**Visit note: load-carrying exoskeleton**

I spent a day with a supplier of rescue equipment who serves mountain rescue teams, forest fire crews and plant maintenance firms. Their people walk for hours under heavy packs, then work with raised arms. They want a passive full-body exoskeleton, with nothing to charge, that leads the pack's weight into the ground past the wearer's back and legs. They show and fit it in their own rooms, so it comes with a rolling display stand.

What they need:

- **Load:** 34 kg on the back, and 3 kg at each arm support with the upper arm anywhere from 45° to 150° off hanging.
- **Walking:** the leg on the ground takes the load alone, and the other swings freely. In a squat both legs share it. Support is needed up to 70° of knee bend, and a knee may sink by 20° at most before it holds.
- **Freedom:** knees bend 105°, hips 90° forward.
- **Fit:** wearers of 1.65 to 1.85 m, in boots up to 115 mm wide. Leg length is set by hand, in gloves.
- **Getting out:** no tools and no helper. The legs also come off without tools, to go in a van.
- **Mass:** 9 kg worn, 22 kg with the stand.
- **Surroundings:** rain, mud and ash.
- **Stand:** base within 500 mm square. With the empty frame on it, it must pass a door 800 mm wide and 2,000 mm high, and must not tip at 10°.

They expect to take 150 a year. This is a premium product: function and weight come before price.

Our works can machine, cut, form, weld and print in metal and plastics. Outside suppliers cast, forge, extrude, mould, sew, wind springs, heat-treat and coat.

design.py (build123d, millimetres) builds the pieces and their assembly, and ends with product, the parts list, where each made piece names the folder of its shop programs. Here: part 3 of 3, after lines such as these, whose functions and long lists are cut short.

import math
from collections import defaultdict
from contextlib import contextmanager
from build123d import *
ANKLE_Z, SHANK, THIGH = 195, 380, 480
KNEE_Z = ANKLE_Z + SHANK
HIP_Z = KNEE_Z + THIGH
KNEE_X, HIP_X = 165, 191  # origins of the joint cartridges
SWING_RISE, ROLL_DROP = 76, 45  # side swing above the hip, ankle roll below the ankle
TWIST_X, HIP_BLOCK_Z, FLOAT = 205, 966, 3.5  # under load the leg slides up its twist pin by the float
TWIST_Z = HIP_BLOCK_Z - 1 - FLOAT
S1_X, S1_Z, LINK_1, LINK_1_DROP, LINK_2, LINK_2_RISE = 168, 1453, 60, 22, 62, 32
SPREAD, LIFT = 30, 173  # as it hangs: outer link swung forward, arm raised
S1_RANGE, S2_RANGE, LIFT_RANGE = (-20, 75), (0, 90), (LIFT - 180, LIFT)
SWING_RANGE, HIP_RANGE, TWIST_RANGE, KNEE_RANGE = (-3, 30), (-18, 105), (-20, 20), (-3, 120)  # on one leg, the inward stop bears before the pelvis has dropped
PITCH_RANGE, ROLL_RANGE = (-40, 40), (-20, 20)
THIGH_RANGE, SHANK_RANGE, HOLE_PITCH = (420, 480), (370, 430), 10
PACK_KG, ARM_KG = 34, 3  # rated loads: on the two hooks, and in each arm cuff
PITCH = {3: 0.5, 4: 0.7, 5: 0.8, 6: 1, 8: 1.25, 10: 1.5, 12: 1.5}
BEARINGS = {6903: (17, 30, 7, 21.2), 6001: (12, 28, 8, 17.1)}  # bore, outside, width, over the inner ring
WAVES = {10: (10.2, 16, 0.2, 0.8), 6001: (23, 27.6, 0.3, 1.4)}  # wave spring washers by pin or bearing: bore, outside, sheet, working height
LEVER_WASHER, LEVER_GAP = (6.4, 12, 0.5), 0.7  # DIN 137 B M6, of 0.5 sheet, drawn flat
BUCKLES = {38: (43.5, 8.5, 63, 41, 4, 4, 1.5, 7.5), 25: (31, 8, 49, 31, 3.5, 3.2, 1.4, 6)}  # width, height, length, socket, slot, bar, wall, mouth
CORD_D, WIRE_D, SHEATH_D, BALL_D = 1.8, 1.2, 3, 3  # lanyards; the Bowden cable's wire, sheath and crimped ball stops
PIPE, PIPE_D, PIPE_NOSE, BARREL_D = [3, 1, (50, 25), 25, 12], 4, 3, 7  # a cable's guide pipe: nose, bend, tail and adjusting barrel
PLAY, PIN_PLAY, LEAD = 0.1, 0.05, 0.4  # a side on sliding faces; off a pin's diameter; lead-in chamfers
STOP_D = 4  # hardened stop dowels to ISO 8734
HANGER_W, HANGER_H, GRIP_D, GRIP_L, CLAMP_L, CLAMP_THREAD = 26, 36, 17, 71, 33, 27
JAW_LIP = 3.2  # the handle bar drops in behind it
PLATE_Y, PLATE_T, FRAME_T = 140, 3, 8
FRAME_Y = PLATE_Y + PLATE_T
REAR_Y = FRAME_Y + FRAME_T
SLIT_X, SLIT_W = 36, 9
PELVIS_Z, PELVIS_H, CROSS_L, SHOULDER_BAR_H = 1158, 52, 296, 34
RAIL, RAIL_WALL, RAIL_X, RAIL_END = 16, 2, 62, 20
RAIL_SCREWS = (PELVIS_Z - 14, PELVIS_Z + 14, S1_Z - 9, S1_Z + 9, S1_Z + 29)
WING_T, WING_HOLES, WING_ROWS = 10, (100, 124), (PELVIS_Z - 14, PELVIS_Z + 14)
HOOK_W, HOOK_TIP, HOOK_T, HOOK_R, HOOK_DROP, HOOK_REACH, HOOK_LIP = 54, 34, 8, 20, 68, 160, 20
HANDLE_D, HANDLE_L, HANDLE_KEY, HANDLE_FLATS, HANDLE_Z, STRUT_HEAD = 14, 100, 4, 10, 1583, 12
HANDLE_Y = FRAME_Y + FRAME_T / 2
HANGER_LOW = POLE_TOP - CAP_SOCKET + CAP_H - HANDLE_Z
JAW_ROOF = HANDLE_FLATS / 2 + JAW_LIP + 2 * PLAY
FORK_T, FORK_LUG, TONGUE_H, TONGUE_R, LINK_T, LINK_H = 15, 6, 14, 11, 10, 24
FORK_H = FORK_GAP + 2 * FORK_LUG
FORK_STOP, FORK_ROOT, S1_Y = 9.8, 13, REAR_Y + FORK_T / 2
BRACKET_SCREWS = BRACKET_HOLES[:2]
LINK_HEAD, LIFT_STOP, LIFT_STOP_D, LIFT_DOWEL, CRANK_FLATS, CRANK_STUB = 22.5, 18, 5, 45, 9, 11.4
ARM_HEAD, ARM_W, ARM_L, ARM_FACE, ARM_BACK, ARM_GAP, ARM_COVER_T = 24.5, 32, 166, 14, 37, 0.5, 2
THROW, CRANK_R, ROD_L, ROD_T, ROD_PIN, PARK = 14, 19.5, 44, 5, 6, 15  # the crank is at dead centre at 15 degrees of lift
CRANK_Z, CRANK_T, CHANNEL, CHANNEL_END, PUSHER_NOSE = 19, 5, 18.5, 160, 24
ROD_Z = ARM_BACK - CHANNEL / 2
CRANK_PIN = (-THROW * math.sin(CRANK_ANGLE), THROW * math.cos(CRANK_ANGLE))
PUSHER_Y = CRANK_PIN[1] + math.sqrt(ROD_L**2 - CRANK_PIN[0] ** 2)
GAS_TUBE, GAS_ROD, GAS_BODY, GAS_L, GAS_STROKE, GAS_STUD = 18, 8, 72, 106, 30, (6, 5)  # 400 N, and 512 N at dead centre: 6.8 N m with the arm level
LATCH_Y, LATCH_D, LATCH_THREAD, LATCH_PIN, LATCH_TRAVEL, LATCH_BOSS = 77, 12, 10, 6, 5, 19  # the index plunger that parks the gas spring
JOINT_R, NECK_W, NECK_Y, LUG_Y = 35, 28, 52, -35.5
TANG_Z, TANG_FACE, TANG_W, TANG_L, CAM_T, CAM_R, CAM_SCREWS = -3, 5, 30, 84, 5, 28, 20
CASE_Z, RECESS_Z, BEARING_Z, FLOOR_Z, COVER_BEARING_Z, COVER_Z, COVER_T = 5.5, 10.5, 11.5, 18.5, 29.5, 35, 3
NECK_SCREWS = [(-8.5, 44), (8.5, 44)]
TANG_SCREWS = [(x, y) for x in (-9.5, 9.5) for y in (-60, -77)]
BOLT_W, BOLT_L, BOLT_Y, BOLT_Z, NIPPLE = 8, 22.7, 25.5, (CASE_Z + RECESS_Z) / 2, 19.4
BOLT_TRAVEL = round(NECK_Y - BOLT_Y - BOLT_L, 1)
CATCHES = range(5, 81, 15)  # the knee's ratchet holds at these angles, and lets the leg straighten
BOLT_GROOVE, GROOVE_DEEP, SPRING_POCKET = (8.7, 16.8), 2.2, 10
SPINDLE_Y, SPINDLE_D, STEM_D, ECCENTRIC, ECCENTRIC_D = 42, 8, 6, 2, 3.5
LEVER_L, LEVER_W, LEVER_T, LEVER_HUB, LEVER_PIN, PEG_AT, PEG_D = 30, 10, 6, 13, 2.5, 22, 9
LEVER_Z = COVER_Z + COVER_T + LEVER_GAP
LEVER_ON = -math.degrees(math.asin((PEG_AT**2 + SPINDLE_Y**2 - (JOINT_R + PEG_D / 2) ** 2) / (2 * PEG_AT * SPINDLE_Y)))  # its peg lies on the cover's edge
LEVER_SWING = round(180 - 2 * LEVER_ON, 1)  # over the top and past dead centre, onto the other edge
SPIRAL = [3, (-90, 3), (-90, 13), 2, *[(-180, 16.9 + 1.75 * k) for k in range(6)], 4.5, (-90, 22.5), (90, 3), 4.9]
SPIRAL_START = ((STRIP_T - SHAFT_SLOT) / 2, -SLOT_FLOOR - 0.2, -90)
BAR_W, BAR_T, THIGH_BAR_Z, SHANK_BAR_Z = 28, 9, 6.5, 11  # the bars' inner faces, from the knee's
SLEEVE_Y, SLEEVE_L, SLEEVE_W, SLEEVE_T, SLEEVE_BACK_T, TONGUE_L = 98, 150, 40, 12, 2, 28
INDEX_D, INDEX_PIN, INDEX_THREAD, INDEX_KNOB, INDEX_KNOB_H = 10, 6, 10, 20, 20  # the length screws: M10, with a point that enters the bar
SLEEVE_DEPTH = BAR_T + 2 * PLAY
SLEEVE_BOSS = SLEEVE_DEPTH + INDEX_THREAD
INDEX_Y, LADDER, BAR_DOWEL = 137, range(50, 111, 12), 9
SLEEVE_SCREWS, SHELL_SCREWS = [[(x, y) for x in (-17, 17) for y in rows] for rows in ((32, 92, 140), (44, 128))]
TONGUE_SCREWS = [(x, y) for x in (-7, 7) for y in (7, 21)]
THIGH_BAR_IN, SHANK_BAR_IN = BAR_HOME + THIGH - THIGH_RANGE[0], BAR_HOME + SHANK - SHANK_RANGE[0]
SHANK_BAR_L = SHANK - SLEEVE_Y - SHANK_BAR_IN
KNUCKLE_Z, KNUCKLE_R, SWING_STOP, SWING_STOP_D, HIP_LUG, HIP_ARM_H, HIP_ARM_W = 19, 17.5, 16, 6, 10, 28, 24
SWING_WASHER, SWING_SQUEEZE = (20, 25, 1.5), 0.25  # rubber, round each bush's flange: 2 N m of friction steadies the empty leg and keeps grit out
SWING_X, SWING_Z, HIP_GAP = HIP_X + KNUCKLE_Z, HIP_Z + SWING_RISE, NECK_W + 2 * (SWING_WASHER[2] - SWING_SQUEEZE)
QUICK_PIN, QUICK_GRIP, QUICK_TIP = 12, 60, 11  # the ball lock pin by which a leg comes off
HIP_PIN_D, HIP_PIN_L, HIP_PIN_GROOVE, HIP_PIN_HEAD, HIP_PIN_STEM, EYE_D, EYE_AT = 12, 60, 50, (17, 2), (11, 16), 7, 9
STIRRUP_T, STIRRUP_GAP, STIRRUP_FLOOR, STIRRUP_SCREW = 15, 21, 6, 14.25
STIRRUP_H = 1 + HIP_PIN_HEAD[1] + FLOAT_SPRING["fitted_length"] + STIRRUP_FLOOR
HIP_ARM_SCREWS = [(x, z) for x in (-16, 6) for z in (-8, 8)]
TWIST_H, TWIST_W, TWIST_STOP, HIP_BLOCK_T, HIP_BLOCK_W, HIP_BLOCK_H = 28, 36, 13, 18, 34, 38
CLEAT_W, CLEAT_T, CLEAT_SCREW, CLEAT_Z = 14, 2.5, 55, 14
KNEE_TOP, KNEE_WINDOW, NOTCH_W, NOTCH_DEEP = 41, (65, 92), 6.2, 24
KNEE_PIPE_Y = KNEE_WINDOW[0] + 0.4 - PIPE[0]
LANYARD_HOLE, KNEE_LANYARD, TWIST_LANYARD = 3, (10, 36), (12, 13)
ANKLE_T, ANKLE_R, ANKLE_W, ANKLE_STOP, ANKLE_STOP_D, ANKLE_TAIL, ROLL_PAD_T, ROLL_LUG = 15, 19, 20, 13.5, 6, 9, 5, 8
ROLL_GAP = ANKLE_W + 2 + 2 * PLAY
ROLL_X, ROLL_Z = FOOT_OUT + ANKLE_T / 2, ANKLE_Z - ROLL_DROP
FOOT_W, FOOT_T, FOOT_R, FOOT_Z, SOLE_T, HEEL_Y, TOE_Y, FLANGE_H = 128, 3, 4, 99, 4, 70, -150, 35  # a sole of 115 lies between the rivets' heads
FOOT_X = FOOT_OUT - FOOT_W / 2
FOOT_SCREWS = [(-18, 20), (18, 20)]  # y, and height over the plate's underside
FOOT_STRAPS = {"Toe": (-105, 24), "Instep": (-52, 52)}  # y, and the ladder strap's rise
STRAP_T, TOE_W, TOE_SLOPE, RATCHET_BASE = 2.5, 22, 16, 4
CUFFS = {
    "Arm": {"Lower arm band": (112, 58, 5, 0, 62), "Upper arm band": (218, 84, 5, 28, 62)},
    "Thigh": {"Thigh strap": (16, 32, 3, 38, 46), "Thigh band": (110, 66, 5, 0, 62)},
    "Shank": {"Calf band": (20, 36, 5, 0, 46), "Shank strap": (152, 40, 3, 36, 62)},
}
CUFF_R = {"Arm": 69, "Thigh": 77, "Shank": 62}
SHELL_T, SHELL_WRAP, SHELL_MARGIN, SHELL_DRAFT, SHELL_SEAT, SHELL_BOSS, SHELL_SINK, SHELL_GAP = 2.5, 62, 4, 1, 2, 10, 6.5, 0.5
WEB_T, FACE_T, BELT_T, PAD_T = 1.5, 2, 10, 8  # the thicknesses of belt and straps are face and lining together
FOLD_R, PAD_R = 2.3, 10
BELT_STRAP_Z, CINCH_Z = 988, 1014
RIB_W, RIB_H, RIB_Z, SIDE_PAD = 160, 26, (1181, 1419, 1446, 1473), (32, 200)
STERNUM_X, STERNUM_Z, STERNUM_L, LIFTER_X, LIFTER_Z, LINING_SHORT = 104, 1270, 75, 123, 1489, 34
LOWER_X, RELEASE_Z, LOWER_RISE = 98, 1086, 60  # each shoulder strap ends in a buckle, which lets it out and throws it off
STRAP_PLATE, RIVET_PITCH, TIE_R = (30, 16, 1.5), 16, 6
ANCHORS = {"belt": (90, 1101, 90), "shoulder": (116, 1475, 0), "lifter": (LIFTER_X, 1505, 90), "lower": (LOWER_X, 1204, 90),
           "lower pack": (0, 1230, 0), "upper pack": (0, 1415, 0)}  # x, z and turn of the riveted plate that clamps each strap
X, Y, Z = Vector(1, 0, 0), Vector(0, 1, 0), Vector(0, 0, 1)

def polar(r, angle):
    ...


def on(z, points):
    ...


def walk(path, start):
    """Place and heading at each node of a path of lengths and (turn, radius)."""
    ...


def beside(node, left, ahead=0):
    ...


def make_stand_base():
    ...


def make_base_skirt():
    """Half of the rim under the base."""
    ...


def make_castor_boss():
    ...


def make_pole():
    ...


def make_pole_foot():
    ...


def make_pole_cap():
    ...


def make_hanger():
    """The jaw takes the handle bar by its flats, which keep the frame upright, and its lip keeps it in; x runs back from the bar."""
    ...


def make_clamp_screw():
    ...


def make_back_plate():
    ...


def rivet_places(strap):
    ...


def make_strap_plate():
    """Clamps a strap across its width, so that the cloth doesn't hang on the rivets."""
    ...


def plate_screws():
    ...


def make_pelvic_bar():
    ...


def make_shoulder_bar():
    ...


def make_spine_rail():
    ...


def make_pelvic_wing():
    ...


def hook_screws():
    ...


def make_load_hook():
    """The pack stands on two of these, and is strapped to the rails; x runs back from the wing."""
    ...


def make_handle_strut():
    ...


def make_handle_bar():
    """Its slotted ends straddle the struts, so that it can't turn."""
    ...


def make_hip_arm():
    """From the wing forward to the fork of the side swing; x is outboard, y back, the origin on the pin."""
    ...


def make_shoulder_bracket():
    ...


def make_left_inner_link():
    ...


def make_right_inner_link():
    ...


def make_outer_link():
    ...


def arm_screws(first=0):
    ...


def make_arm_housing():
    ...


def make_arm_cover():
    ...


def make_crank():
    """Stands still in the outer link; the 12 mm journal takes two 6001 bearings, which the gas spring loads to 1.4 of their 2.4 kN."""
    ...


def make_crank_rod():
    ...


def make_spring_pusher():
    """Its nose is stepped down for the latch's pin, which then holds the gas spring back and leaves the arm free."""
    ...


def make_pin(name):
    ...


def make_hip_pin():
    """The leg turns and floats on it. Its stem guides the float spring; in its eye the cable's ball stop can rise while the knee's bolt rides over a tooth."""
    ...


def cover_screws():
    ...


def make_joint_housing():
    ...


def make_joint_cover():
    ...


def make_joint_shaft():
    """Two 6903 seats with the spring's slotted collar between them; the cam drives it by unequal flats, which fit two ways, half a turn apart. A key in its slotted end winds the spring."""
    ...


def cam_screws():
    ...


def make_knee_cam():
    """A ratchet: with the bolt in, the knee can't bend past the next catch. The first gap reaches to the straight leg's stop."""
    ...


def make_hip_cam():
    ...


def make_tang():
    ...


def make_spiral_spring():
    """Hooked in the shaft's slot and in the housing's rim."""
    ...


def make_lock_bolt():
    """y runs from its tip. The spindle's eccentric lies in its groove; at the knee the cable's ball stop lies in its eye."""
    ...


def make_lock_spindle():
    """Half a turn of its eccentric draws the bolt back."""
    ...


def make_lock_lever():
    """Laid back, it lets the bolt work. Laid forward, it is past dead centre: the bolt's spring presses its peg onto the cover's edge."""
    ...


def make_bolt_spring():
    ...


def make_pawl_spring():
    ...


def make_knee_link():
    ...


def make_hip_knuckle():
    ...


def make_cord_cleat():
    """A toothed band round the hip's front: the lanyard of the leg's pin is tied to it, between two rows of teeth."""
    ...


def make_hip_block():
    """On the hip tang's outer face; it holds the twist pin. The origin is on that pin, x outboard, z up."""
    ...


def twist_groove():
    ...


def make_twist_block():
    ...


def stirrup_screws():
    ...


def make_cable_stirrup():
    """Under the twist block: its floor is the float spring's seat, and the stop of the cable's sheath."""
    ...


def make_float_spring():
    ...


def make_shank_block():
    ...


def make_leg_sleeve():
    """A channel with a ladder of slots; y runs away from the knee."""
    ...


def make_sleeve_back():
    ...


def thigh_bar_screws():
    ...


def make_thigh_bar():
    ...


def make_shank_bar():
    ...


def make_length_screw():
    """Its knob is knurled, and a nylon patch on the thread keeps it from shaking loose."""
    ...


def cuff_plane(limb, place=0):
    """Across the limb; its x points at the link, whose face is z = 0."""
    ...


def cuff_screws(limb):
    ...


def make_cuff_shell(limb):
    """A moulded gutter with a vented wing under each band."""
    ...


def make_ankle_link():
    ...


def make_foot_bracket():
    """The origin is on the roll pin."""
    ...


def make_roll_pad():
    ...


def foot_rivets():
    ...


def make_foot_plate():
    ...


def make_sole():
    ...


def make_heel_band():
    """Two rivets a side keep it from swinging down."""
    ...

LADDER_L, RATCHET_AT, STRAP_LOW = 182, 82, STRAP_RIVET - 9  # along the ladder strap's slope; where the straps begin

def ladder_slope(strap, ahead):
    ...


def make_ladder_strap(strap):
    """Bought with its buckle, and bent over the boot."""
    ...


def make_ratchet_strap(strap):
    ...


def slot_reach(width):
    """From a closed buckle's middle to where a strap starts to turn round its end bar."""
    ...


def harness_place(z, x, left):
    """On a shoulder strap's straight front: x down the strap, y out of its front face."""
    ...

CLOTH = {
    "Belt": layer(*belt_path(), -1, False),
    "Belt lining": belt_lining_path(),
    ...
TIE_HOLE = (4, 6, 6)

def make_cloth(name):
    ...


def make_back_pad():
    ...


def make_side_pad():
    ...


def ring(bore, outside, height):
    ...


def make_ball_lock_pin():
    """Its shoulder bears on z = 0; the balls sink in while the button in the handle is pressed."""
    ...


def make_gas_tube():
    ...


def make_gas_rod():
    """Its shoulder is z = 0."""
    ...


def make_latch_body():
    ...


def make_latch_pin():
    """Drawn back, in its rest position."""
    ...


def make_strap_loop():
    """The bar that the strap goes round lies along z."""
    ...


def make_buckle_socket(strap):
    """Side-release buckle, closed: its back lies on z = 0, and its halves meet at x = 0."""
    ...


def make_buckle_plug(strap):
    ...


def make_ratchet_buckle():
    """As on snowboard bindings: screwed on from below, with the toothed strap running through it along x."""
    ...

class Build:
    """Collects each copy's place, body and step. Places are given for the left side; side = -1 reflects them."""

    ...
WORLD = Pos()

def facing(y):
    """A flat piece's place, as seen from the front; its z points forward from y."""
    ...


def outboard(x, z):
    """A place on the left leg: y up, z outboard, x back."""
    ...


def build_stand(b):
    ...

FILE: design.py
def build_back(b):
    with b.group("back"):
        b.plate = b.put("Back plate", facing(FRAME_Y))
        b.put("Pelvic bar", facing(REAR_Y) * Pos(0, PELVIS_Z), -Z, 20)
        b.put("Shoulder bar", facing(REAR_Y) * Pos(0, S1_Z), -Z, 20)
        for _ in b.sides():
            b.put("Handle strut", facing(HANDLE_Y), -Z, 20, "z")
        b.screws("ISO10642", 4, 10, facing(PLATE_Y), on(0, plate_screws()))
        b.put("Handle bar", Plane((-HANDLE_L / 2, HANDLE_Y, HANDLE_Z), x_dir=Y, z_dir=X).location, Y, 30)
        b.brackets, b.hip_arms, b.hooks = {}, {}, []
        for side in b.sides():
            b.screws("ISO7380", 5, 22, WORLD, [(HANDLE_L / 2 + STRUT_HEAD, HANDLE_Y, HANDLE_Z)], X)
            b.put("Spine rail", Pos(RAIL_X, REAR_Y, RAIL_SCREWS[0] - RAIL_END / 2), Y, 20)
            b.screws("ISO7380", 5, 8, WORLD, [(RAIL_X, REAR_Y + RAIL_WALL, z) for z in RAIL_SCREWS], Y)
            b.brackets[side] = b.put("Shoulder bracket", facing(S1_Y) * Pos(S1_X, S1_Z), -Z, 20, "z")
            b.screws("ISO7380", 5, 22, WORLD, [(S1_X + x, REAR_Y + FORK_T, S1_Z) for x in BRACKET_SCREWS], Y)
            b.put("Pelvic wing", facing(REAR_Y + WING_T / 2), -Z, 20, "z")
            hook = Plane((sum(WING_HOLES) / 2, REAR_Y + WING_T, WING_ROWS[1]), x_dir=Y, z_dir=X).location
            b.hooks.append(b.put("Load hook", hook, X, 20, "z"))
            b.screws("ISO4762", 6, 25, hook * Pos(HOOK_T, 0, 0), hook_screws(), X)
            b.hip_arms[side] = b.put("Hip arm", Pos(SWING_X, 0, SWING_Z), -Y, 20, "z")
            b.screws("ISO4762", 6, 20, WORLD, [(SWING_X + x, REAR_Y + WING_T, SWING_Z + z) for x, z in HIP_ARM_SCREWS], Y)
        build_harness(b, b.plate)
    b.step(["@" + b.named("back")], path=[[0, 0, JAW_LIP + PLAY], [0, -120, 0]])
    b.put("Clamp screw", Pos(0, HANDLE_Y, HANDLE_Z + HANDLE_FLATS / 2), Z, 25)
    x = HANDLE_L / 2 + 30
    b.cord(5, ("frame", (-x, PLATE_Y - 3, 1528), (1, 0, -0.2)), ("frame", (0, PLATE_Y - 12, 1521), X), ("frame", (x, PLATE_Y - 3, 1534), (1, 0, 0.3)))  # haul loop, tied to the struts


def buckle_half(b, width, half, at):
    make = make_buckle_socket if half == "socket" else make_buckle_plug
    name = b.bought(f"Buckle {width} {half}", f"side-release buckle {width} mm, acetal, black", lambda: make(width), "black plastic", material="pom", grams=round(width**2 / 240, 1))
    return b.copy(name, at * Pos(BUCKLES[width][3] - BUCKLES[width][2] / 2, 0), "y")


def closed_buckle(b, width, at):
    """Its plug lies toward +x."""
    halves = [buckle_half(b, width, half, at) for half in ("plug", "socket")]
    b.step(halves, at, Z, 30)
    return halves


def build_harness(b, plate):
    def anchor(strap, cloth, behind=False):
        (x, z, turn), t = ANCHORS[strap], STRAP_PLATE[2]
        at = facing(FRAME_Y + cloth + t if behind else PLATE_Y - cloth) * Pos(x, z) * Rot(0, 0, turn)
        b.put("Strap plate", at, -Z if behind else Z, 5)
        for x, z in rivet_places(strap):
            b.rivet(PLATE_T + cloth + t, WORLD, (x, PLATE_Y if behind else PLATE_Y - cloth - t, z), -Y)

    for strap in ("lower pack", "upper pack"):
        z, y = ANCHORS[strap][1], walk(*CLOTH["Pack strap"][:2])[-5][1] - WEB_T / 2
        halves = closed_buckle(b, 25, Plane((0, y, z), x_dir=X, z_dir=Y).location)
        webbing = b.put("Pack strap", Pos(0, 0, z), in_place="threaded")
        anchor(strap, WEB_T, behind=True)
        for half in halves:
            b.join(webbing, half, "sew")
    for z in RIB_Z:
        b.put("Back pad", facing(PLATE_Y) * Pos(0, z), Z, 20, join=(plate, "glue"))
    belt = b.put("Belt", WORLD, -Y, 20)
    for _ in b.sides():
        anchor("belt", FACE_T)
    b.put("Belt lining", WORLD, join=(belt, "glue"), in_place="threaded")
    for name, width, z in (("Cinch strap", 25, CINCH_Z), ("Belt strap", 38, BELT_STRAP_Z)):
        halves = closed_buckle(b, width, facing(walk(*CLOTH[name][:2])[2][1] + WEB_T / 2) * Pos(0, z))
        for side in b.sides():
            b.join(b.put(name, Pos(0, 0, z), flip="z", join=(belt, "sew"), in_place="threaded"), halves[side < 0], "sew")
    loop = b.bought("Strap loop", "rectangular webbing loop 25 mm, acetal, black", make_strap_loop, "black plastic", material="pom", grams=0.5)
    for side in b.sides():
        upright = lambda x: Pos(x, 0, 0) * Plane.YZ.location
        b.put("Side pad", facing(PLATE_Y) * Pos(SLIT_X + 12 + SIDE_PAD[0] / 2, 1300), Z, 20, join=(plate, "glue"))
        b.put("Lifter strap", upright(LIFTER_X), X, 30, "z")  # a loop of cord at its tip goes over a toggle on the pack's top
        anchor("lifter", WEB_T, behind=True)
        step, along, across = TIE_HOLE
        y, z, _ = beside(walk(*CLOTH["Lifter strap"][:2])[step], 0, along)
        x = LIFTER_X + side * (across + TIE_R)
        b.cord(CORD_D, *[("frame", (x + side * dx, y, z + dz), (-side * dz, 0, dx)) for a in range(-180, 181, 90) for dx, dz in [polar(TIE_R, a)]])
        strap = b.put(b.handed("shoulder strap"), upright(0), -X, 30, "z")
        anchor("shoulder", FACE_T)
        b.put(b.handed("shoulder lining"), upright(0), flip="z", join=(strap, "glue"), in_place="threaded")
        plug, socket = closed_buckle(b, 25, Plane((LOWER_X, CLOTH["Shoulder tab"][1][0] - WEB_T / 2, RELEASE_Z), x_dir=-Z, z_dir=Y).location)
        b.join(b.put("Shoulder tab", upright(LOWER_X), flip="z", join=(strap, "sew"), in_place="threaded"), socket, "sew")
        b.put(b.handed("lower strap"), upright(LOWER_X), flip="z", join=(plug, "sew"), in_place="threaded")
        anchor("lower", WEB_T)
        front = harness_place(STERNUM_Z, STERNUM_X, PAD_T / 2)
        eye = b.put(loop, front * Pos(0, WEB_T / 2 + FOLD_R), Y, 20, "z")
        half = buckle_half(b, 25, "socket" if side > 0 else "plug", front * Plane((STERNUM_L + slot_reach(25), 2 * FOLD_R, 0), x_dir=X * side, z_dir=Y).location)
        b.step([half], front, Y, 20)
        sternum = b.put("Sternum tab" if side > 0 else "Sternum strap", front, flip="z", join=(strap, "sew"), in_place="threaded")
        for fitting in (eye, half):
            b.join(sternum, fitting, "sew")


def hinge_up(b, name, parent, child, at, fork, tongue, way, span, meets=None, **more):
    """Pins a shoulder hinge; at is the fork's own place. meets: what ends its forward swing, if the dowel doesn't."""
    with b.on(parent if way < 0 else child):
        b.pin("Shoulder pin", at * Rot(0, 90, 0), (0, FORK_H / 2, 0), Y)
        stop = b.dowel(STOP_D, 28, at, (way * FORK_STOP, 14, 0), Y, fork)
    b.joint(name, "hinge", parent, child, at, Y * -way, span, [(meets or stop, tongue), (stop, tongue)], holds_by="hand", **more)

def build_arm(b):
    s1 = facing(S1_Y) * Pos(S1_X, S1_Z)
    s2 = s1 * Pos(LINK_1, -LINK_1_DROP) * Rot(0, -SPREAD, 0)
    pivot = s2 * Pos(LINK_2, LINK_2_RISE, -LINK_T / 2)
    arm = pivot * Rot(0, 0, LIFT - 180) * Rot(0, 180, 0)
    crank_pin, wrist = arm * Pos(*CRANK_PIN, ROD_Z), arm * Pos(0, PUSHER_Y, ROD_Z)
    with b.group("pusher", "pusher"):
        pusher = b.put("Spring pusher", wrist)
        with b.on("rod"):
            b.put("Crank rod", crank_pin * Rot(0, 0, -math.degrees(math.asin(-CRANK_PIN[0] / ROD_L))), -Y, 30)
        b.dowel(ROD_PIN, 18, wrist, (0, 0, 9), Z, pusher)
    with b.group("arm", "arm"):
        housing = b.put("Arm housing", arm)
        stop = b.dowel(LIFT_STOP_D, 12, arm, (*polar(LIFT_STOP, LIFT_DOWEL), ARM_GAP - 5.5), -Z, housing)
        top, width = CRANK_Z - 0.5, BEARINGS[6001][2]
        rings = [b.bearing(6001, arm * Pos(0, 0, top - k * width), Z, housing, "outer link") for k in (2, 1)]
        with b.on("outer link"):
            crank = b.put("Crank", arm * Rot(0, 0, LIFT - PARK), Z, 50)
            for inner in rings:
                b.join(inner, crank, "press")
            b.dowel(ROD_PIN, 18, crank_pin, (0, 0, ARM_BACK - 0.2 - ROD_Z), Z, crank)  # it reaches the cover, which keeps it in
        sold = f"gas spring {GAS_ROD}/{GAS_TUBE}, stroke {GAS_STROKE}, length {GAS_L}, 400 N, M6 stud on the rod, oil-damped as it extends"  # it slows an empty arm that is let go
        seated = arm * Plane((0, CHANNEL_END, ROD_Z), z_dir=Y).location
        with b.on("pusher"):
            tube = b.copy(b.bought("Gas spring tube", sold, make_gas_tube, "black paint", material="mild steel S235", grams=58), wrist * Pos(0, PUSHER_NOSE) * Rot(-90, 0, 0))
        stud = [{"male": True, "d": GAS_STUD[0], "pitch": PITCH[GAS_STUD[0]], "from": [0, 0, 0], "to": [0, 0, GAS_STUD[1]]}]
        rod = b.copy(b.bought("Gas spring rod", sold, make_gas_rod, "chrome", material="steel C45", grams=24, threads=stud), seated)
        b.step([tube, rod], path=[b.way(arm, -Y * (GAS_STUD[1] + 1)), b.way(arm, Z * 30)])
        b.fetch("pusher", arm, Z, 30)  # with the crank turned away, it drops in behind the spring at its full length
        b.put("Arm cover", arm * Pos(0, 0, ARM_BACK), Z, 10)
        b.screws("ISO7380", 3, 8, arm, on(ARM_BACK + ARM_COVER_T, arm_screws()))
        sold, latch = f"mini index plunger M{LATCH_D}x1.5, pin {LATCH_PIN}, travel {LATCH_TRAVEL}, with rest position", arm * Pos(0, LATCH_Y, ARM_BACK + LATCH_THREAD)
        thread = [{"male": True, "d": LATCH_D, "pitch": PITCH[LATCH_D], "from": [0, 0, 0], "to": [0, 0, -LATCH_THREAD]}]
        plunger = [b.copy(b.bought("Latch body", sold, make_latch_body, material="zinc steel", grams=8, threads=thread), latch)]
        with b.on("latch"):
            plunger.append(b.copy(b.bought("Latch pin", sold, make_latch_pin, "black plastic", material="steel pin, blackened, with a pa6 knob", grams=7), latch))
        b.step(plunger, latch, Z, 15)
        build_cuff(b, "Arm", arm * Pos(0, 0, ARM_FACE), 8)
        with b.on("outer link"):
            b.wave(6001, arm, (0, 0, 0), Z, -Z)
            outer = b.put("Outer link", s2, Z, 20, "z")
            b.put(b.bought("Pivot washer", "large washer ISO7093 M5, 15 x 1.2", lambda: ring(5.3, 15, 1.2), "zinc steel", material="zinc steel", grams=1.5), pivot * Pos(0, 0, LINK_T), Z, 10)
            b.screws("ISO7380", 5, 12, pivot, [(0, 0, LINK_T + 1.2)])
    with b.group("inner link", "inner link"):
        inner = b.put(b.handed("inner link"), s1)
        for middle in ((0, 0, 0), (LINK_1, -LINK_1_DROP, 0)):
            b.bushes(8, s1, middle, Y, TONGUE_H, inner)
    b.fetch("inner link", s1, X, 40)
    hinge_up(b, "back hinge", "frame", "inner link", s1, b.brackets[b.side], inner, -1, S1_RANGE, meets=b.plate)
    b.fetch("arm", s2, X, 40)
    hinge_up(b, "link hinge", "inner link", "outer link", s2, outer, inner, 1, [a - SPREAD for a in S2_RANGE], after={b.named("back hinge"): 45})
    b.joint("arm lift", "hinge", "outer link", "arm", pivot, Z, [a - LIFT for a in LIFT_RANGE], [(stop, outer)] * 2, holds_by="hand")
    b.joint("crank pin", "hinge", "outer link", "rod", crank_pin, Z, None)
    b.joint("spring travel", "slide", "arm", "pusher", wrist, Y, (ROD_L - THROW - PUSHER_Y - 0.5, ROD_L + THROW - PUSHER_Y + 0.5))
    b.lists["loops"].append({"between": [b.named("rod"), b.named("pusher")], "at": b.point(wrist), "axis": b.way(wrist, Z)})
    b.joint("arm latch", "slide", "arm", "latch", latch, -Z, (0, LATCH_TRAVEL), holds_by=plunger, after={b.named("arm lift"): -LIFT})  # with the arm down, its pin drops in front of the tube
    b.lists["tools"].append({"on": housing, "at": b.point(arm * Pos(0, ARM_L, ARM_FACE - SHELL_T - CUFF_R["Arm"])), "payload_kg": ARM_KG})


def build_cuff(b, limb, at, length):
    shell = b.put(f"{limb} shell", at, -Z, 20)
    b.screws("ISO7380", 3, length, at, on(-SHELL_SEAT, cuff_screws(limb)), -Z)
    bands = []
    for name, (place, *_) in CUFFS[limb].items():
        name, flip = (name, "y") if name in CLOTH else (b.handed(name), "z")
        bands.append(b.put(name, at * cuff_plane(limb, place).location, flip=flip, join=(shell, "sew"), in_place="threaded"))
    return bands


def build_cartridge(b, name, at, case, rotor, span, sense, neck):
    """A hip or knee. neck: the link that lies on its neck; sense: +1 where flexion swings the tang back."""
    bolt_body, lever_body, drawn = f"{name} bolt", f"{name} lever", FLOAT * (name == "knee")
    bolt_at, spindle_at = at * Pos(0, BOLT_Y + drawn, BOLT_Z), at * Pos(0, SPINDLE_Y) * Rot(0, 0, LEVER_ON)
    with b.group(f"{name} cover", case):
        cover = b.put("Joint cover", at)
        far = b.bearing(6903, at * Pos(0, 0, COVER_BEARING_Z), -Z, cover, rotor)
    with b.group(f"{name} tang", rotor):
        b.put("Tang", at)
        disc = b.put(f"{name.capitalize()} cam", at * Pos(0, 0, TANG_FACE + CAM_T / 2), Z, 10, "z")
        b.screws("ISO10642", 4, 12, at, on(TANG_Z, cam_screws()), -Z)
    with b.group(f"{name} neck", case):
        link = b.put(neck, at)
        presser = b.put("Pawl spring" if drawn else "Bolt spring", bolt_at * Pos(0, BOLT_L) * Rot(-90, 0, 0), -Y, 15)
    with b.group(name, case):
        housing = b.put("Joint housing", at)
        near = b.bearing(6903, at * Pos(0, 0, BEARING_Z), Z, housing, rotor)
        with b.on(rotor):
            shaft = b.put("Joint shaft", at, Z, 40, join=(near, "press"))
            b.join(shaft, far, "press")
        spiral = b.put(f"{name.capitalize()} spring", at * Pos(0, 0, (FLOOR_Z + COVER_BEARING_Z) / 2), Z, 25, "z")
        with b.on(lever_body):
            spindle = b.put("Lock spindle", spindle_at, Z, 30)
        b.fetch(f"{name} cover", at, Z, 20)
        b.screws("ISO10642", 4, 10, at, on(COVER_Z + COVER_T, cover_screws()))
        with b.on(lever_body):
            washer = b.put(b.bought("Wave washer M6", "DIN137 M6", lambda: ring(*LEVER_WASHER)), spindle_at * Pos(0, 0, COVER_Z + COVER_T), Z, 10)
            lever = b.put("Lock lever", spindle_at * Pos(0, 0, LEVER_Z), Z, 12, "y")
            b.join(b.dowel(LEVER_PIN, 12, spindle_at, (0, 6, LEVER_Z + LEVER_T / 2), Y, lever), spindle, "press")
        with b.on(bolt_body):
            bolt = b.put("Lock bolt", bolt_at, -Z, 15)
        b.fetch(f"{name} tang", at, -Z, 20)
        with b.on(rotor):
            b.screws("ISO10642", 6, 16, at, [(0, 0, TANG_Z)], -Z)
        b.step(["@" + b.named(f"{name} neck")], path=[b.way(at, Y * 5), b.way(at, -Z * 45)])
        b.screws("ISO7380", 5, 16, at, on(TANG_Z, NECK_SCREWS), -Z)
    b.joint(lever_body, "hinge", case, lever_body, spindle_at * Pos(0, 0, COVER_Z), Z, (0, LEVER_SWING), [(lever, cover)] * 2, holds_by=[washer, cover])
    b.joint(f"{name} lock", "slide", case, bolt_body, bolt_at, Y, (-drawn, round(BOLT_TRAVEL - drawn, 1)), [(bolt, disc), (bolt, link)])
    if not drawn:
        b.lists["followers"].append({"joint": b.named(f"{name} lock"), "between": [bolt, spindle], "toward": -1})
    after = {b.named("hip lever"): LEVER_SWING} | ({b.named("hip"): 20} if name == "knee" else {})
    b.joint(name, "hinge", case, rotor, at * Pos(0, 0, FLOOR_Z), Z * sense, span, [(disc, housing)] * 2, after=after)
    b.spring(presser, (bolt_body, bolt_at * Pos(0, BOLT_L)), (case, at * Pos(0, NECK_Y + SPRING_POCKET, BOLT_Z)))
    hooks, z = walk(SPIRAL, SPIRAL_START), (FLOOR_Z + COVER_BEARING_Z) / 2
    b.spring(spiral, (case, at * Pos(*hooks[-1][:2], z)), (rotor, at * Pos(*hooks[0][:2], z)))
    return link


def build_slide(b, limb, at, body, bar_in, span, now, **more):
    """A sleeve on its tongue, with the bar, the back, the cuff and the length screw."""
    name, bar_body = limb.lower(), f"{limb.lower()} bar"
    sleeve = b.put("Leg sleeve", at, Z, 20)
    b.screws("ISO7380", 4, 8, at, on(SLEEVE_T, TONGUE_SCREWS))
    with b.on(bar_body):
        bar_at = at * Pos(0, bar_in, PLAY + BAR_T / 2)
        bar = b.put(f"{limb} bar", bar_at, -Z, 20)
        stop = b.dowel(STOP_D, 10, bar_at, (0, BAR_DOWEL, -BAR_T / 2 - SLEEVE_BACK_T + 0.2), -Z, bar)
    back_at = at * Pos(0, 0, -SLEEVE_BACK_T)
    back = b.put("Sleeve back", back_at, -Z, 10)
    b.screws("ISO7380", 3, 8, back_at, on(0, SLEEVE_SCREWS), -Z)
    bands = build_cuff(b, limb, back_at, 10)
    index, per_mm = at * Pos(0, INDEX_Y, PLAY + BAR_T), 360 / PITCH[INDEX_D]
    with b.on(f"{name} knob"):
        screw = b.put("Length screw", index, Z, 25)
    b.joint(f"{name} screw", "screw", body, f"{name} knob", index, Z, (0, per_mm * (INDEX_THREAD + 1)), [(screw, bar)], pitch=PITCH[INDEX_D], comes_out=True)
    after = {b.named(f"{name} screw"): per_mm * (INDEX_PIN + 0.75)} | more.get("after", {})
    upper, lower, down = (bar_body, body, -Y) if limb == "Thigh" else (body, bar_body, Y)
    b.joint(f"{name} length", "slide", upper, lower, bar_at, down, [v - now for v in span], [(stop, back)] * 2, after=after, holds_by=[screw, bar])
    return bar, bar_at, bands


def build_foot(b, roll):
    foot = Pos(FOOT_X, 0, FOOT_Z)
    thread = [{"male": False, "d": 4, "pitch": PITCH[4], "from": [0, -STRAP_T / 2 - RATCHET_BASE, 0], "to": [0, -STRAP_T / 2, 0]}]
    buckle = b.bought("Ratchet buckle", "ratchet buckle for 22 mm ladder strap, with a steel M4 insert", make_ratchet_buckle, "black plastic", material="pa6", grams=14, threads=thread)
    with b.group("foot", "foot"):
        plate = b.put("Foot plate", foot)
        b.put("Sole", foot * Pos(0, 0, -SOLE_T), -Z, 10, join=(plate, "glue"))
        bracket = b.put("Foot bracket", roll, Z, 20)
        b.screws("ISO7380", 5, 16, foot, [(FOOT_W / 2 - FOOT_T, y, z) for y, z in FOOT_SCREWS], -X)
        cushion = b.put("Roll pad", roll * Plane((0, -ANKLE_TAIL - ROLL_PAD_T, 0), x_dir=X, z_dir=Y).location, Z, 30, join=(bracket, "glue"))
        b.put("Heel band", foot, Y, 40)
        for strap, (y, _) in FOOT_STRAPS.items():
            across = foot * facing(y)
            slope = across * ladder_slope(strap, RATCHET_AT)
            b.put("Ratchet strap" if strap == "Toe" else f"{strap} ratchet strap", across, X, 20, "z")
            b.put(buckle, slope, Y, 20, "z")
            b.screws("ISO7380", 4, 6, slope, [(0, -1.5 * STRAP_T - RATCHET_BASE, 0)], -Y)
            name = b.bought(f"{strap} strap", f"ladder strap {TOE_W} mm for a ratchet buckle, moulded, cut to length", lambda: make_ladder_strap(strap), "black plastic", material="TPU", grams=17)
            ladder = b.copy(name, across, "z")
            b.step([ladder], slope, -X, 120)
            b.put("Toe pad", across * ladder_slope(strap, 0), flip="z", join=(ladder, "glue"), in_place="threaded")
        for y, z in foot_rivets():
            for side in (1, -1):
                b.rivet(FOOT_T + STRAP_T, foot, (side * (FOOT_W / 2 + STRAP_T), y, z), X * side)
    return bracket, cushion


def build_leg(b):
    hip, knee, twist = outboard(HIP_X, HIP_Z), outboard(KNEE_X, KNEE_Z), Pos(TWIST_X, 0, TWIST_Z)
    ankle, roll, swing = outboard(ROLL_X, ANKLE_Z), outboard(ROLL_X, ROLL_Z), Pos(SWING_X, 0, SWING_Z)
    raised = {b.named("hip lever"): LEVER_SWING, b.named("hip"): 30}  # the foot is off the stand
    knuckle = build_cartridge(b, "hip", hip, "hip", "hip tang", HIP_RANGE, -1, "Hip knuckle")
    knee_link = build_cartridge(b, "knee", knee, "thigh", "shank", KNEE_RANGE, 1, "Knee link")
    bracket, cushion = build_foot(b, roll)
    with b.group("ankle", "ankle"):
        link = b.put("Ankle link", ankle)
        pitch_bush = b.bushes(10, ankle, (0, 0, 0), Z, ANKLE_T, link)[0]
        b.bushes(8, roll, (0, 0, 0), X, ANKLE_W, link)
        b.fetch("foot", roll, -Y, 40)
        with b.on("foot"):
            b.pin("Roll pin", roll, (ROLL_GAP / 2 + ROLL_LUG, 0, 0), X)
    above, head, floor = Pos(TWIST_X, 0, HIP_BLOCK_Z), twist * Pos(0, 0, -TWIST_H - 1), twist * Pos(0, 0, STIRRUP_FLOOR - STIRRUP_H - TWIST_H)
    with b.group("hip block", "hip tang"):
        holder = b.put("Hip block", above, flip="y")
        twist_stops = [b.dowel(STOP_D, 16, above, (0, y, -10), -Z, holder) for y in (-TWIST_STOP, TWIST_STOP)]
    with b.group("twist", "thigh bar"):
        block = b.put("Twist block", twist, flip="y")
        upper_bush, lower_bush = b.bushes(HIP_PIN_D, twist, (0, 0, -TWIST_H / 2), Z, TWIST_H, block)
        b.fetch("hip block", twist, Z, 20)
        with b.on("hip tang"):
            pin = b.put("Hip pin", head * Rot(0, 180, 0), Z, HIP_PIN_L + 6)
            b.screws("ISO4026", 4, 10, above, [(0, -(HIP_PIN_D - PIN_PLAY) / 2 - 9, twist_groove())], -Y)
        spring = b.put("Float spring", floor, -Z, 20)
        stirrup = b.put("Cable stirrup", twist * Pos(0, 0, -TWIST_H), -Z, 30)
        b.screws("ISO4762", 3, 35, twist, on(-TWIST_H - STIRRUP_H, stirrup_screws()), -Z)
        upper_pipe = b.pipe(floor * Plane((0, 0, PIPE[0] - STIRRUP_FLOOR), x_dir=-Z, z_dir=-Y).location, stirrup, along=X, travel=10)
    with b.group("leg", "thigh"):
        b.fetch("knee", knee, None)
        _, thigh_at, thigh_bands = build_slide(b, "Thigh", knee * Pos(0, SLEEVE_Y, THIGH_BAR_Z - PLAY), "thigh", THIGH_BAR_IN, THIGH_RANGE, THIGH)
        lower_pipe = b.pipe(knee * Plane((0, KNEE_PIPE_Y, BOLT_Z), x_dir=Y, z_dir=X).location, knee_link, path=[b.way(knee, Y * (PIPE[0] + 0.3)), b.way(knee, Z * 40)])
        with b.on("shank"):
            b.put("Shank block", knee, Z, 40)
            b.screws("ISO10642", 4, 16, knee, on(TANG_Z, TANG_SCREWS), -Z)
            bar, bar_at, shank_bands = build_slide(b, "Shank", knee * Rot(0, 0, 180) * Pos(0, SLEEVE_Y, SHANK_BAR_Z - PLAY), "shank", SHANK_BAR_IN, SHANK_RANGE, SHANK, after=raised)
        with b.on("shank bar"):
            pitch_stop = b.dowel(ANKLE_STOP_D, 16, bar_at, (0, SHANK_BAR_L - ANKLE_STOP, 16 - BAR_T / 2), Z, bar)
            b.fetch("ankle", ankle, Z, 15)
            pitch_wave = b.wave(10, ankle, (0, 0, ANKLE_T / 2 + 1), Z, Z)
            b.pin("Ankle pin", ankle, (0, 0, ANKLE_T / 2 + 1 + WAVES[10][3]), Z)
        b.fetch("twist", twist, X, 30)
        with b.on("thigh bar"):
            b.screws("ISO7380", 5, 16, thigh_at, on(-BAR_T / 2, thigh_bar_screws()), -Z)
        b.fetch("hip", hip, -Z, 50)
        with b.on("hip tang"):
            b.screws("ISO10642", 4, 16, hip, on(TANG_Z, TANG_SCREWS), -Z)
        with b.on("hip"):
            b.bushes(QUICK_PIN, hip, (0, SWING_RISE, KNUCKLE_Z), X, NECK_W, knuckle)
            name = b.bought("Friction washer", "flat rubber washer 20 x 25 x 1.5, NBR 50 Shore A", lambda: ring(*SWING_WASHER), "black rubber", material="rubber", grams=0.3)
            washers = [b.put(name, hip * Plane((way * NECK_W / 2, SWING_RISE, KNUCKLE_Z), z_dir=X * way).location, Z, 5, join=(knuckle, "glue")) for way in (1, -1)]
            b.put("Cord cleat", hip * Pos(0, 0, CLEAT_Z), Z, 40, "z")
            b.screws("ISO7380", 3, 10, hip, [(-NECK_W / 2 - CLEAT_T, CLEAT_SCREW, CLEAT_Z)], -X)
    front = -HIP_GAP / 2 - HIP_LUG
    swing_stop = b.dowel(SWING_STOP_D, 50, swing, (-SWING_STOP, front, 0), -Y, b.hip_arms[b.side])
    b.fetch("leg", swing, X, 250)
    quick = b.bought("Ball lock pin", "ball lock pin 12 x 60, round handle, stainless, 62 kN double shear", make_ball_lock_pin, "black plastic", material="stainless steel 304", grams=89)
    b.put(quick, swing * Plane((0, front, 0), x_dir=Z, z_dir=-Y).location, Z, QUICK_GRIP + QUICK_TIP + 2, join=(b.hip_arms[b.side], "snap"))
    other = "right" if b.side > 0 else "left"
    b.joint("side swing", "hinge", "frame", "hip", swing, -Y, SWING_RANGE, [(swing_stop, knuckle)] * 2, holds_by=[washers[0], b.hip_arms[b.side]], after={f"{other} side swing": 20})
    # Stance lock: weight on the foot closes the float, the cable slackens, and the knee's bolt drops into its ratchet. As the foot lifts, the float spring draws it out again
    b.joint("twist", "turn-slide", "hip tang", "thigh bar", twist, Z, None, holds_by="hand", range={"slide": [0, FLOAT], "turn": list(TWIST_RANGE)})
    b.stops("twist.turn", TWIST_RANGE, [(twist_stops[0], block)] * 2)
    b.stops("twist.slide", (0, FLOAT), [(pin, lower_bush), (holder, upper_bush)])
    b.spring(spring, ("thigh bar", floor), ("hip tang", head * Pos(0, 0, -HIP_PIN_HEAD[1])))
    b.lists["couples"].append({"follows": b.named("knee lock"), "drive": b.named("twist.slide"), "ratio": -1, "cable": True})
    b.joint("ankle pitch", "hinge", "shank bar", "ankle", ankle, Z, PITCH_RANGE, [(pitch_stop, link)] * 2, holds_by=[pitch_wave, pitch_bush], after=raised)  # just enough friction to keep the empty foot level
    b.joint("ankle roll", "hinge", "ankle", "foot", roll, X, ROLL_RANGE, [(link, cushion)] * 2, holds_by="hand", after=raised)
    b.lists["bends"].append([thigh_bands[0], shank_bands[0]])  # in a deep squat the straps behind the knee fold
    build_cable(b, upper_pipe, lower_pipe)
    build_cords(b)


def build_cable(b, upper_pipe, lower_pipe):
    """The Bowden cable from the hip pin to the knee's bolt bows out beside the thigh, with slack for its length and twist."""
    top = ("hip tang", Vector(TWIST_X, 0, TWIST_Z - TWIST_H - 1 - EYE_AT - (EYE_D - BALL_D) / 2), -Z)
    low = ("knee bolt", Vector(KNEE_X + BOLT_Z, 0, KNEE_Z + BOLT_Y + FLOAT + NIPPLE), -Z)
    bow, lower_pipe = ("thigh", (305, -8, 785), -Z), [(body, at, -along) for body, at, along in lower_pipe[::-1]]
    for body, at, _ in (top, low):
        b.ball_stop(body, at)
    b.cord(WIRE_D, top, *upper_pipe, bow, *lower_pipe, low, finish="stainless steel")
    b.cord(SHEATH_D, *upper_pipe[-2:], bow, *lower_pipe[:2])


def build_cords(b):
    """A coiled lanyard runs along the thigh, with a loose end at each knot; a loop at the hip keeps the leg's pin from being lost."""
    x, y, r, top, low, turns = 209, -16, 4, TWIST_Z - 85, KNEE_Z + SLEEVE_Y + 32, 30
    lead, knee, twist = (top - low) / turns, (KNEE_X + KNEE_LANYARD[1], -KNEE_LANYARD[0]), (TWIST_X - TWIST_LANYARD[0], -TWIST_LANYARD[1])
    coils = [("thigh" if k < 2 * turns else "thigh bar", (x + polar(r, 90 * k)[0], y + polar(r, 90 * k)[1], low + lead * k / 4), (*polar(r, 90 * k + 90), lead / 2 / math.pi)) for k in range(4 * turns + 1)]
    b.cord(CORD_D, *[("thigh", (*knee, KNEE_Z + SLEEVE_Y + up), Z) for up in (-18, 2)], ("thigh", (x + r, y - 8, low - 8), (0.2, 0.3, 1)),
           *coils, ("thigh bar", (x - 4, y + 4, top + 8), (-1, 0, 1)), *[("thigh bar", (*twist, TWIST_Z - down), Z) for down in (TWIST_H + STIRRUP_H, TWIST_H, 0)])
    for body, root, end, along in (("thigh", (KNEE_X + KNEE_TOP, -12, KNEE_Z + SLEEVE_Y - 6), (312, -20, 762), (1, 0, 0.7)), ("thigh bar", (TWIST_X + 11, -8, TWIST_Z - 20), (312, -20, 860), (1, 0, -0.8))):
        b.cord(CORD_D, (body, root, (0.7, 0, math.copysign(1, along[2]))), (body, end, along))
    b.cord(CORD_D, ("frame", (SWING_X + 14, -HIP_GAP / 2 - HIP_LUG - 12, SWING_Z), (1, 0, 0.6)), ("hip", (HIP_X + 52, -42, HIP_Z + 70), -Z),
           ("hip", (HIP_X + 48, -48, HIP_Z + 10), -Z), ("hip", (HIP_X + 35, -46, HIP_Z - 22), -X), ("hip", (HIP_X + 16, -39, HIP_Z - 14), (-1, 0.2, 0.3)))
    # slack pull loops on the inner side of knee and hip, by which a leg is drawn into place
    b.cord(CORD_D, ("thigh", (KNEE_X + 7, -JOINT_R - 1, KNEE_Z - 2), (-1, 0, -0.6)), ("shank", (KNEE_X - 36, -30, KNEE_Z - 44), (-0.2, 0, -1)), ("shank", (KNEE_X + 5, -15, KNEE_Z - 58), (1, 0, -0.4)))
    b.cord(CORD_D, ("hip tang", (HIP_X + TANG_Z, -TANG_W / 2, TWIST_Z + 18), (-1, -0.2, 0)), ("thigh bar", (130, -22, TWIST_Z - 2), -Z), ("thigh bar", (KNEE_X + THIGH_BAR_Z, -BAR_W / 2, TWIST_Z - 14), (1, 0.2, 0)))


def made(folder, material, finish, **more):
    return {"folder": folder, "material": material, "finish": finish, **more}


def piece_list():
    anodised = "black anodised"
    kinds = {
        ("aluminium 7075-T6", anodised): "Pelvic bar, Shoulder bar, Handle strut, Handle bar, Pelvic wing, Hip arm, Shoulder bracket, Left inner link, Right inner link, Outer link, Arm housing, Arm cover, Joint housing, Joint cover, Tang, "
                                         "Knee link, Hip knuckle, Hip block, Twist block, Shank block, Leg sleeve, Sleeve back, Thigh bar, Shank bar, Ankle link, Foot bracket, Lock lever, Cable stirrup",
        ("aluminium 6061-T6", anodised): "Pole cap, Hanger, Spine rail",
        ("aluminium 5052-H32", anodised): "Load hook, Foot plate, Strap plate",
        ("mild steel S235", "black paint"): "Pole, Pole foot, Stand base, Base skirt, Castor boss",
        ("phenolic laminate", "black plastic"): "Back plate",
        ("stainless steel 303", "stainless steel"): "Shoulder pin, Roll pin",
        ("alloy steel 42CrMo4", "blackened steel"): "Knee cam, Hip cam, Lock bolt, Lock spindle, Clamp screw, Crank, Joint shaft, Length screw",  # turned pieces: from quenched and tempered bar
        ("alloy steel 42CrMo4", "nickel"): "Hip pin, Ankle pin",
        ("spring steel", "blackened steel"): "Knee spring, Hip spring",
        ("spring steel", "zinc steel"): "Bolt spring, Pawl spring, Float spring",
        ("phosphor bronze", "bronze"): "Crank rod",
        ("acetal (POM)", "black plastic"): "Spring pusher",
        ("PA6", "black plastic"): "Arm shell, Thigh shell, Shank shell",
        ("PA12", "black plastic"): "Cord cleat, Heel band, Ratchet strap, Instep ratchet strap",
        ("rubber", "black rubber"): "Sole, Roll pad",
        ("fabric", "black fabric"): ", ".join(CLOTH),
        ("foam", "black fabric"): "Back pad, Side pad, Toe pad, Belt lining, Left shoulder lining, Right shoulder lining",  # faced with knit
    }
    pieces = {name: made(name.lower().replace(" ", "_"), *kind) for kind, names in kinds.items() for name in names.split(", ")}
    pieces["Clamp screw"]["threads"] = [{"male": True, "d": 8, "pitch": PITCH[8], "from": [0, 0, 0], "to": [0, 0, CLAMP_THREAD]}]
    pieces["Hanger"]["threads"] = [{"male": False, "d": 8, "pitch": PITCH[8], "from": [0, JAW_ROOF, 0], "to": [0, HANGER_LOW + HANGER_H, 0]}]
    pieces["Length screw"]["threads"] = [{"male": True, "d": INDEX_D, "pitch": PITCH[INDEX_D], "from": [0, 0, 0], "to": [0, 0, INDEX_THREAD + 0.5]}]
    pieces["Leg sleeve"]["threads"] = [{"male": False, "d": INDEX_D, "pitch": PITCH[INDEX_D], "from": [0, INDEX_Y, SLEEVE_DEPTH], "to": [0, INDEX_Y, SLEEVE_BOSS]}]
    return pieces


def stride(side, hip, knee):
    return {f"{side} hip": hip, f"{side} knee": knee}


def both_sides(**joints):
    return {f"{side} {joint.replace('_', ' ')}": value for side in ("left", "right") for joint, value in joints.items()}


def weight_on(*sides):
    return {f"{side} twist.slide": FLOAT * (side in sides) for side in ("left", "right")}


if __name__ == "__main__":
    b = Build()
    build_stand(b)
    build_back(b)
    for _ in b.sides():
        build_leg(b)
        build_arm(b)
    assembly = Compound(children=[
        *b.copies("Pole foot", make_pole_foot),  # Pole foot
        *b.copies("Pole", make_pole),  # Pole
        *b.copies("Stand base", make_stand_base),  # Stand base
        *b.copies("Base skirt", make_base_skirt),  # Base skirt
        *b.copies("Castor boss", make_castor_boss),  # Castor boss
        *b.copies("Pole cap", make_pole_cap),  # Pole cap
        *b.copies("Hanger", make_hanger),  # Hanger
        *b.copies("Back plate", make_back_plate),  # Back plate
        *b.copies("Pelvic bar", make_pelvic_bar),  # Pelvic bar
        *b.copies("Shoulder bar", make_shoulder_bar),  # Shoulder bar
        *b.copies("Handle strut", make_handle_strut),  # Handle strut
        *b.copies("Handle bar", make_handle_bar),  # Handle bar
        *b.copies("Spine rail", make_spine_rail),  # Spine rail
        *b.copies("Shoulder bracket", make_shoulder_bracket),  # Shoulder bracket
        *b.copies("Pelvic wing", make_pelvic_wing),  # Pelvic wing
        *b.copies("Load hook", make_load_hook),  # Load hook
        *b.copies("Hip arm", make_hip_arm),  # Hip arm
        *b.copies("Back pad", make_back_pad),  # Back pad
        *b.copies("Belt", lambda: make_cloth("Belt")),  # Belt
        *b.copies("Belt lining", lambda: make_cloth("Belt lining")),  # Belt lining
        *b.copies("Cinch strap", lambda: make_cloth("Cinch strap")),  # Cinch strap
        *b.copies("Belt strap", lambda: make_cloth("Belt strap")),  # Belt strap
        *b.copies("Side pad", make_side_pad),  # Side pad
        *b.copies("Lifter strap", lambda: make_cloth("Lifter strap")),  # Lifter strap
        *b.copies("Left shoulder strap", lambda: make_cloth("Left shoulder strap")),  # Left shoulder strap
        *b.copies("Left shoulder lining", lambda: make_cloth("Left shoulder lining")),  # Left shoulder lining
        *b.copies("Shoulder tab", lambda: make_cloth("Shoulder tab")),  # Shoulder tab
        *b.copies("Left lower strap", lambda: make_cloth("Left lower strap")),  # Left lower strap
        *b.copies("Right lower strap", lambda: make_cloth("Right lower strap")),  # Right lower strap
        *b.copies("Sternum tab", lambda: make_cloth("Sternum tab")),  # Sternum tab
        *b.copies("Sternum strap", lambda: make_cloth("Sternum strap")),  # Sternum strap
        *b.copies("Pack strap", lambda: make_cloth("Pack strap")),  # Pack strap
        *b.copies("Strap plate", make_strap_plate),  # Strap plate
        *b.copies("Right shoulder strap", lambda: make_cloth("Right shoulder strap")),  # Right shoulder strap
        *b.copies("Right shoulder lining", lambda: make_cloth("Right shoulder lining")),  # Right shoulder lining
        *b.copies("Clamp screw", make_clamp_screw),  # Clamp screw
        *b.copies("Joint cover", make_joint_cover),  # Joint cover
        *b.copies("Tang", make_tang),  # Tang
        *b.copies("Hip cam", make_hip_cam),  # Hip cam
        *b.copies("Joint housing", make_joint_housing),  # Joint housing
        *b.copies("Joint shaft", make_joint_shaft),  # Joint shaft
        *b.copies("Hip spring", make_spiral_spring),  # Hip spring
        *b.copies("Lock bolt", make_lock_bolt),  # Lock bolt
        *b.copies("Bolt spring", make_bolt_spring),  # Bolt spring
        *b.copies("Pawl spring", make_pawl_spring),  # Pawl spring
        *b.copies("Lock spindle", make_lock_spindle),  # Lock spindle
        *b.copies("Lock lever", make_lock_lever),  # Lock lever
        *b.copies("Hip knuckle", make_hip_knuckle),  # Hip knuckle
        *b.copies("Knee cam", make_knee_cam),  # Knee cam
        *b.copies("Knee spring", make_spiral_spring),  # Knee spring
        *b.copies("Knee link", make_knee_link),  # Knee link
        *b.copies("Foot plate", make_foot_plate),  # Foot plate
        *b.copies("Sole", make_sole),  # Sole
        *b.copies("Foot bracket", make_foot_bracket),  # Foot bracket
        *b.copies("Roll pad", make_roll_pad),  # Roll pad
        *b.copies("Heel band", make_heel_band),  # Heel band
        *b.copies("Ratchet strap", lambda: make_ratchet_strap("Toe")),  # Ratchet strap
        *b.copies("Instep ratchet strap", lambda: make_ratchet_strap("Instep")),  # Instep ratchet strap
        *b.copies("Toe pad", lambda: make_cloth("Toe pad")),  # Toe pad
        *b.copies("Ankle link", make_ankle_link),  # Ankle link
        *b.copies("Roll pin", lambda: make_pin("Roll pin")),  # Roll pin
        *b.copies("Hip block", make_hip_block),  # Hip block
        *b.copies("Twist block", make_twist_block),  # Twist block
        *b.copies("Hip pin", make_hip_pin),  # Hip pin
        *b.copies("Float spring", make_float_spring),  # Float spring
        *b.copies("Cable stirrup", make_cable_stirrup),  # Cable stirrup
        *b.copies("Leg sleeve", make_leg_sleeve),  # Leg sleeve
        *b.copies("Thigh bar", make_thigh_bar),  # Thigh bar
        *b.copies("Sleeve back", make_sleeve_back),  # Sleeve back
        *b.copies("Thigh shell", lambda: make_cuff_shell("Thigh")),  # Thigh shell
        *b.copies("Thigh strap", lambda: make_cloth("Thigh strap")),  # Thigh strap
        *b.copies("Left thigh band", lambda: make_cloth("Left thigh band")),  # Left thigh band
        *b.copies("Length screw", make_length_screw),  # Length screw
        *b.copies("Shank block", make_shank_block),  # Shank block
        *b.copies("Shank bar", make_shank_bar),  # Shank bar

        *b.copies("Shank shell", lambda: make_cuff_shell("Shank")),  # Shank shell
        *b.copies("Calf band", lambda: make_cloth("Calf band")),  # Calf band
        *b.copies("Shank strap", lambda: make_cloth("Shank strap")),  # Shank strap
        *b.copies("Ankle pin", lambda: make_pin("Ankle pin")),  # Ankle pin
        *b.copies("Cord cleat", make_cord_cleat),  # Cord cleat
        *b.copies("Spring pusher", make_spring_pusher),  # Spring pusher
        *b.copies("Crank rod", make_crank_rod),  # Crank rod
        *b.copies("Arm housing", make_arm_housing),  # Arm housing
        *b.copies("Crank", make_crank),  # Crank
        *b.copies("Arm cover", make_arm_cover),  # Arm cover
        *b.copies("Arm shell", lambda: make_cuff_shell("Arm")),  # Arm shell
        *b.copies("Lower arm band", lambda: make_cloth("Lower arm band")),  # Lower arm band
        *b.copies("Upper arm band", lambda: make_cloth("Upper arm band")),  # Upper arm band
        *b.copies("Outer link", make_outer_link),  # Outer link
        *b.copies("Left inner link", make_left_inner_link),  # Left inner link
        *b.copies("Shoulder pin", lambda: make_pin("Shoulder pin")),  # Shoulder pin
        *b.copies("Right thigh band", lambda: make_cloth("Right thigh band")),  # Right thigh band
        *b.copies("Right inner link", make_right_inner_link),  # Right inner link
        *b.copies("Ball lock pin"),  # Ball lock pin
        *b.copies("Ball stop"),  # Ball stop
        *b.copies("Bearing 6001 inner"),  # Bearing 6001 inner
        *b.copies("Bearing 6001 outer"),  # Bearing 6001 outer
        *b.copies("Bearing 6903 inner"),  # Bearing 6903 inner
        *b.copies("Bearing 6903 outer"),  # Bearing 6903 outer
        *b.copies("Buckle 25 plug"),  # Buckle 25 plug
        *b.copies("Buckle 25 socket"),  # Buckle 25 socket
        *b.copies("Buckle 38 plug"),  # Buckle 38 plug
        *b.copies("Buckle 38 socket"),  # Buckle 38 socket
        *b.copies("Bush 10"),  # Bush 10
        *b.copies("Bush 12"),  # Bush 12
        *b.copies("Bush 8"),  # Bush 8
        *b.copies("Button screw M3x10"),  # Button screw M3x10
        *b.copies("Button screw M3x8"),  # Button screw M3x8
        *b.copies("Button screw M4x6"),  # Button screw M4x6
        *b.copies("Button screw M4x8"),  # Button screw M4x8
        *b.copies("Button screw M5x12"),  # Button screw M5x12
        *b.copies("Button screw M5x16"),  # Button screw M5x16
        *b.copies("Button screw M5x22"),  # Button screw M5x22
        *b.copies("Button screw M5x8"),  # Button screw M5x8
        *b.copies("Cap screw M10x25"),  # Cap screw M10x25
        *b.copies("Cap screw M3x35"),  # Cap screw M3x35
        *b.copies("Cap screw M6x20"),  # Cap screw M6x20
        *b.copies("Cap screw M6x25"),  # Cap screw M6x25
        *b.copies("Cap screw M8x40"),  # Cap screw M8x40
        *b.copies("Castor stem"),  # Castor stem
        *b.copies("Castor wheels"),  # Castor wheels
        *b.copies("Dowel 2.5x12"),  # Dowel 2.5x12
        *b.copies("Dowel 4x10"),  # Dowel 4x10
        *b.copies("Dowel 4x16"),  # Dowel 4x16
        *b.copies("Dowel 4x28"),  # Dowel 4x28
        *b.copies("Dowel 5x12"),  # Dowel 5x12
        *b.copies("Dowel 6x16"),  # Dowel 6x16
        *b.copies("Dowel 6x18"),  # Dowel 6x18
        *b.copies("Dowel 6x50"),  # Dowel 6x50
        *b.copies("E-clip 6"),  # E-clip 6
        *b.copies("E-clip 8"),  # E-clip 8
        *b.copies("Friction washer"),  # Friction washer
        *b.copies("Gas spring rod"),  # Gas spring rod
        *b.copies("Gas spring tube"),  # Gas spring tube
        *b.copies("Guide pipe"),  # Guide pipe
        *b.copies("Instep strap"),  # Instep strap
        *b.copies("Latch body"),  # Latch body
        *b.copies("Latch pin"),  # Latch pin
        *b.copies("Pivot washer"),  # Pivot washer
        *b.copies("Ratchet buckle"),  # Ratchet buckle
        *b.copies("Rivet 4x5.5"),  # Rivet 4x5.5
        *b.copies("Rivet 4x6"),  # Rivet 4x6
        *b.copies("Rivet 4x6.5"),  # Rivet 4x6.5
        *b.copies("Set screw M4x10"),  # Set screw M4x10
        *b.copies("Set screw M6x6"),  # Set screw M6x6
        *b.copies("Strap loop"),  # Strap loop
        *b.copies("Sunk screw M4x10"),  # Sunk screw M4x10
        *b.copies("Sunk screw M4x12"),  # Sunk screw M4x12
        *b.copies("Sunk screw M4x16"),  # Sunk screw M4x16
        *b.copies("Sunk screw M6x16"),  # Sunk screw M6x16
        *b.copies("Toe strap"),  # Toe strap
        *b.copies("Washer M10"),  # Washer M10
        *b.copies("Wave washer 6001"),  # Wave washer 6001
        *b.copies("Wave washer M10"),  # Wave washer M10
        *b.copies("Wave washer M6"),  # Wave washer M6
    ])

    product = {
        "name": "Passive full-body load-carrying exoskeleton on its display stand",
        "yearly": 150,
        "pieces": piece_list() | b.pieces,
        "bodies": b.bodies,
        **b.lists,
        "carries": [{"on": b.hooks, "newtons": round(9.81 * PACK_KG)}],  # worn, its weight goes down the leg that stands, and the harness keeps it upright; the stand only shows the empty frame
        "spec": {"grams": 22000},
        "show": [
            {"move": both_sides(hip_lever=LEVER_SWING, arm_lift=-150) | weight_on("right"), "seconds": 1},
            {"move": stride("left", 55, 70) | {"left ankle pitch": -22, "left ankle roll": 10, "right arm lift": -85, "right link hinge": 40, "right back hinge": 20}, "seconds": 0.9},
            {"move": stride("left", 20, CATCHES[1]) | {"left ankle pitch": 0, "left ankle roll": 0}, "seconds": 0.5},
            {"move": weight_on("left"), "seconds": 0.3},
            {"move": stride("right", 55, 70) | {"right ankle pitch": -22, "right ankle roll": 10, "left arm lift": -85, "left link hinge": 40, "left back hinge": 20}, "seconds": 0.9},
            {"move": weight_on(), "seconds": 0.2},
            {"move": both_sides(hip=75, knee=CATCHES[-1], side_swing=12, ankle_pitch=0, ankle_roll=0) | {"left twist.turn": 12, "right twist.turn": -12}, "seconds": 0.9},
            {"move": weight_on("left", "right"), "seconds": 0.3},
            {"move": weight_on(), "seconds": 0.3},
            {"move": both_sides(hip=0, knee=0, side_swing=0, arm_lift=0, link_hinge=0, back_hinge=0) | {"left twist.turn": 0, "right twist.turn": 0}, "seconds": 1.2},
            {"move": both_sides(hip_lever=0), "seconds": 0.5},
        ],
    }
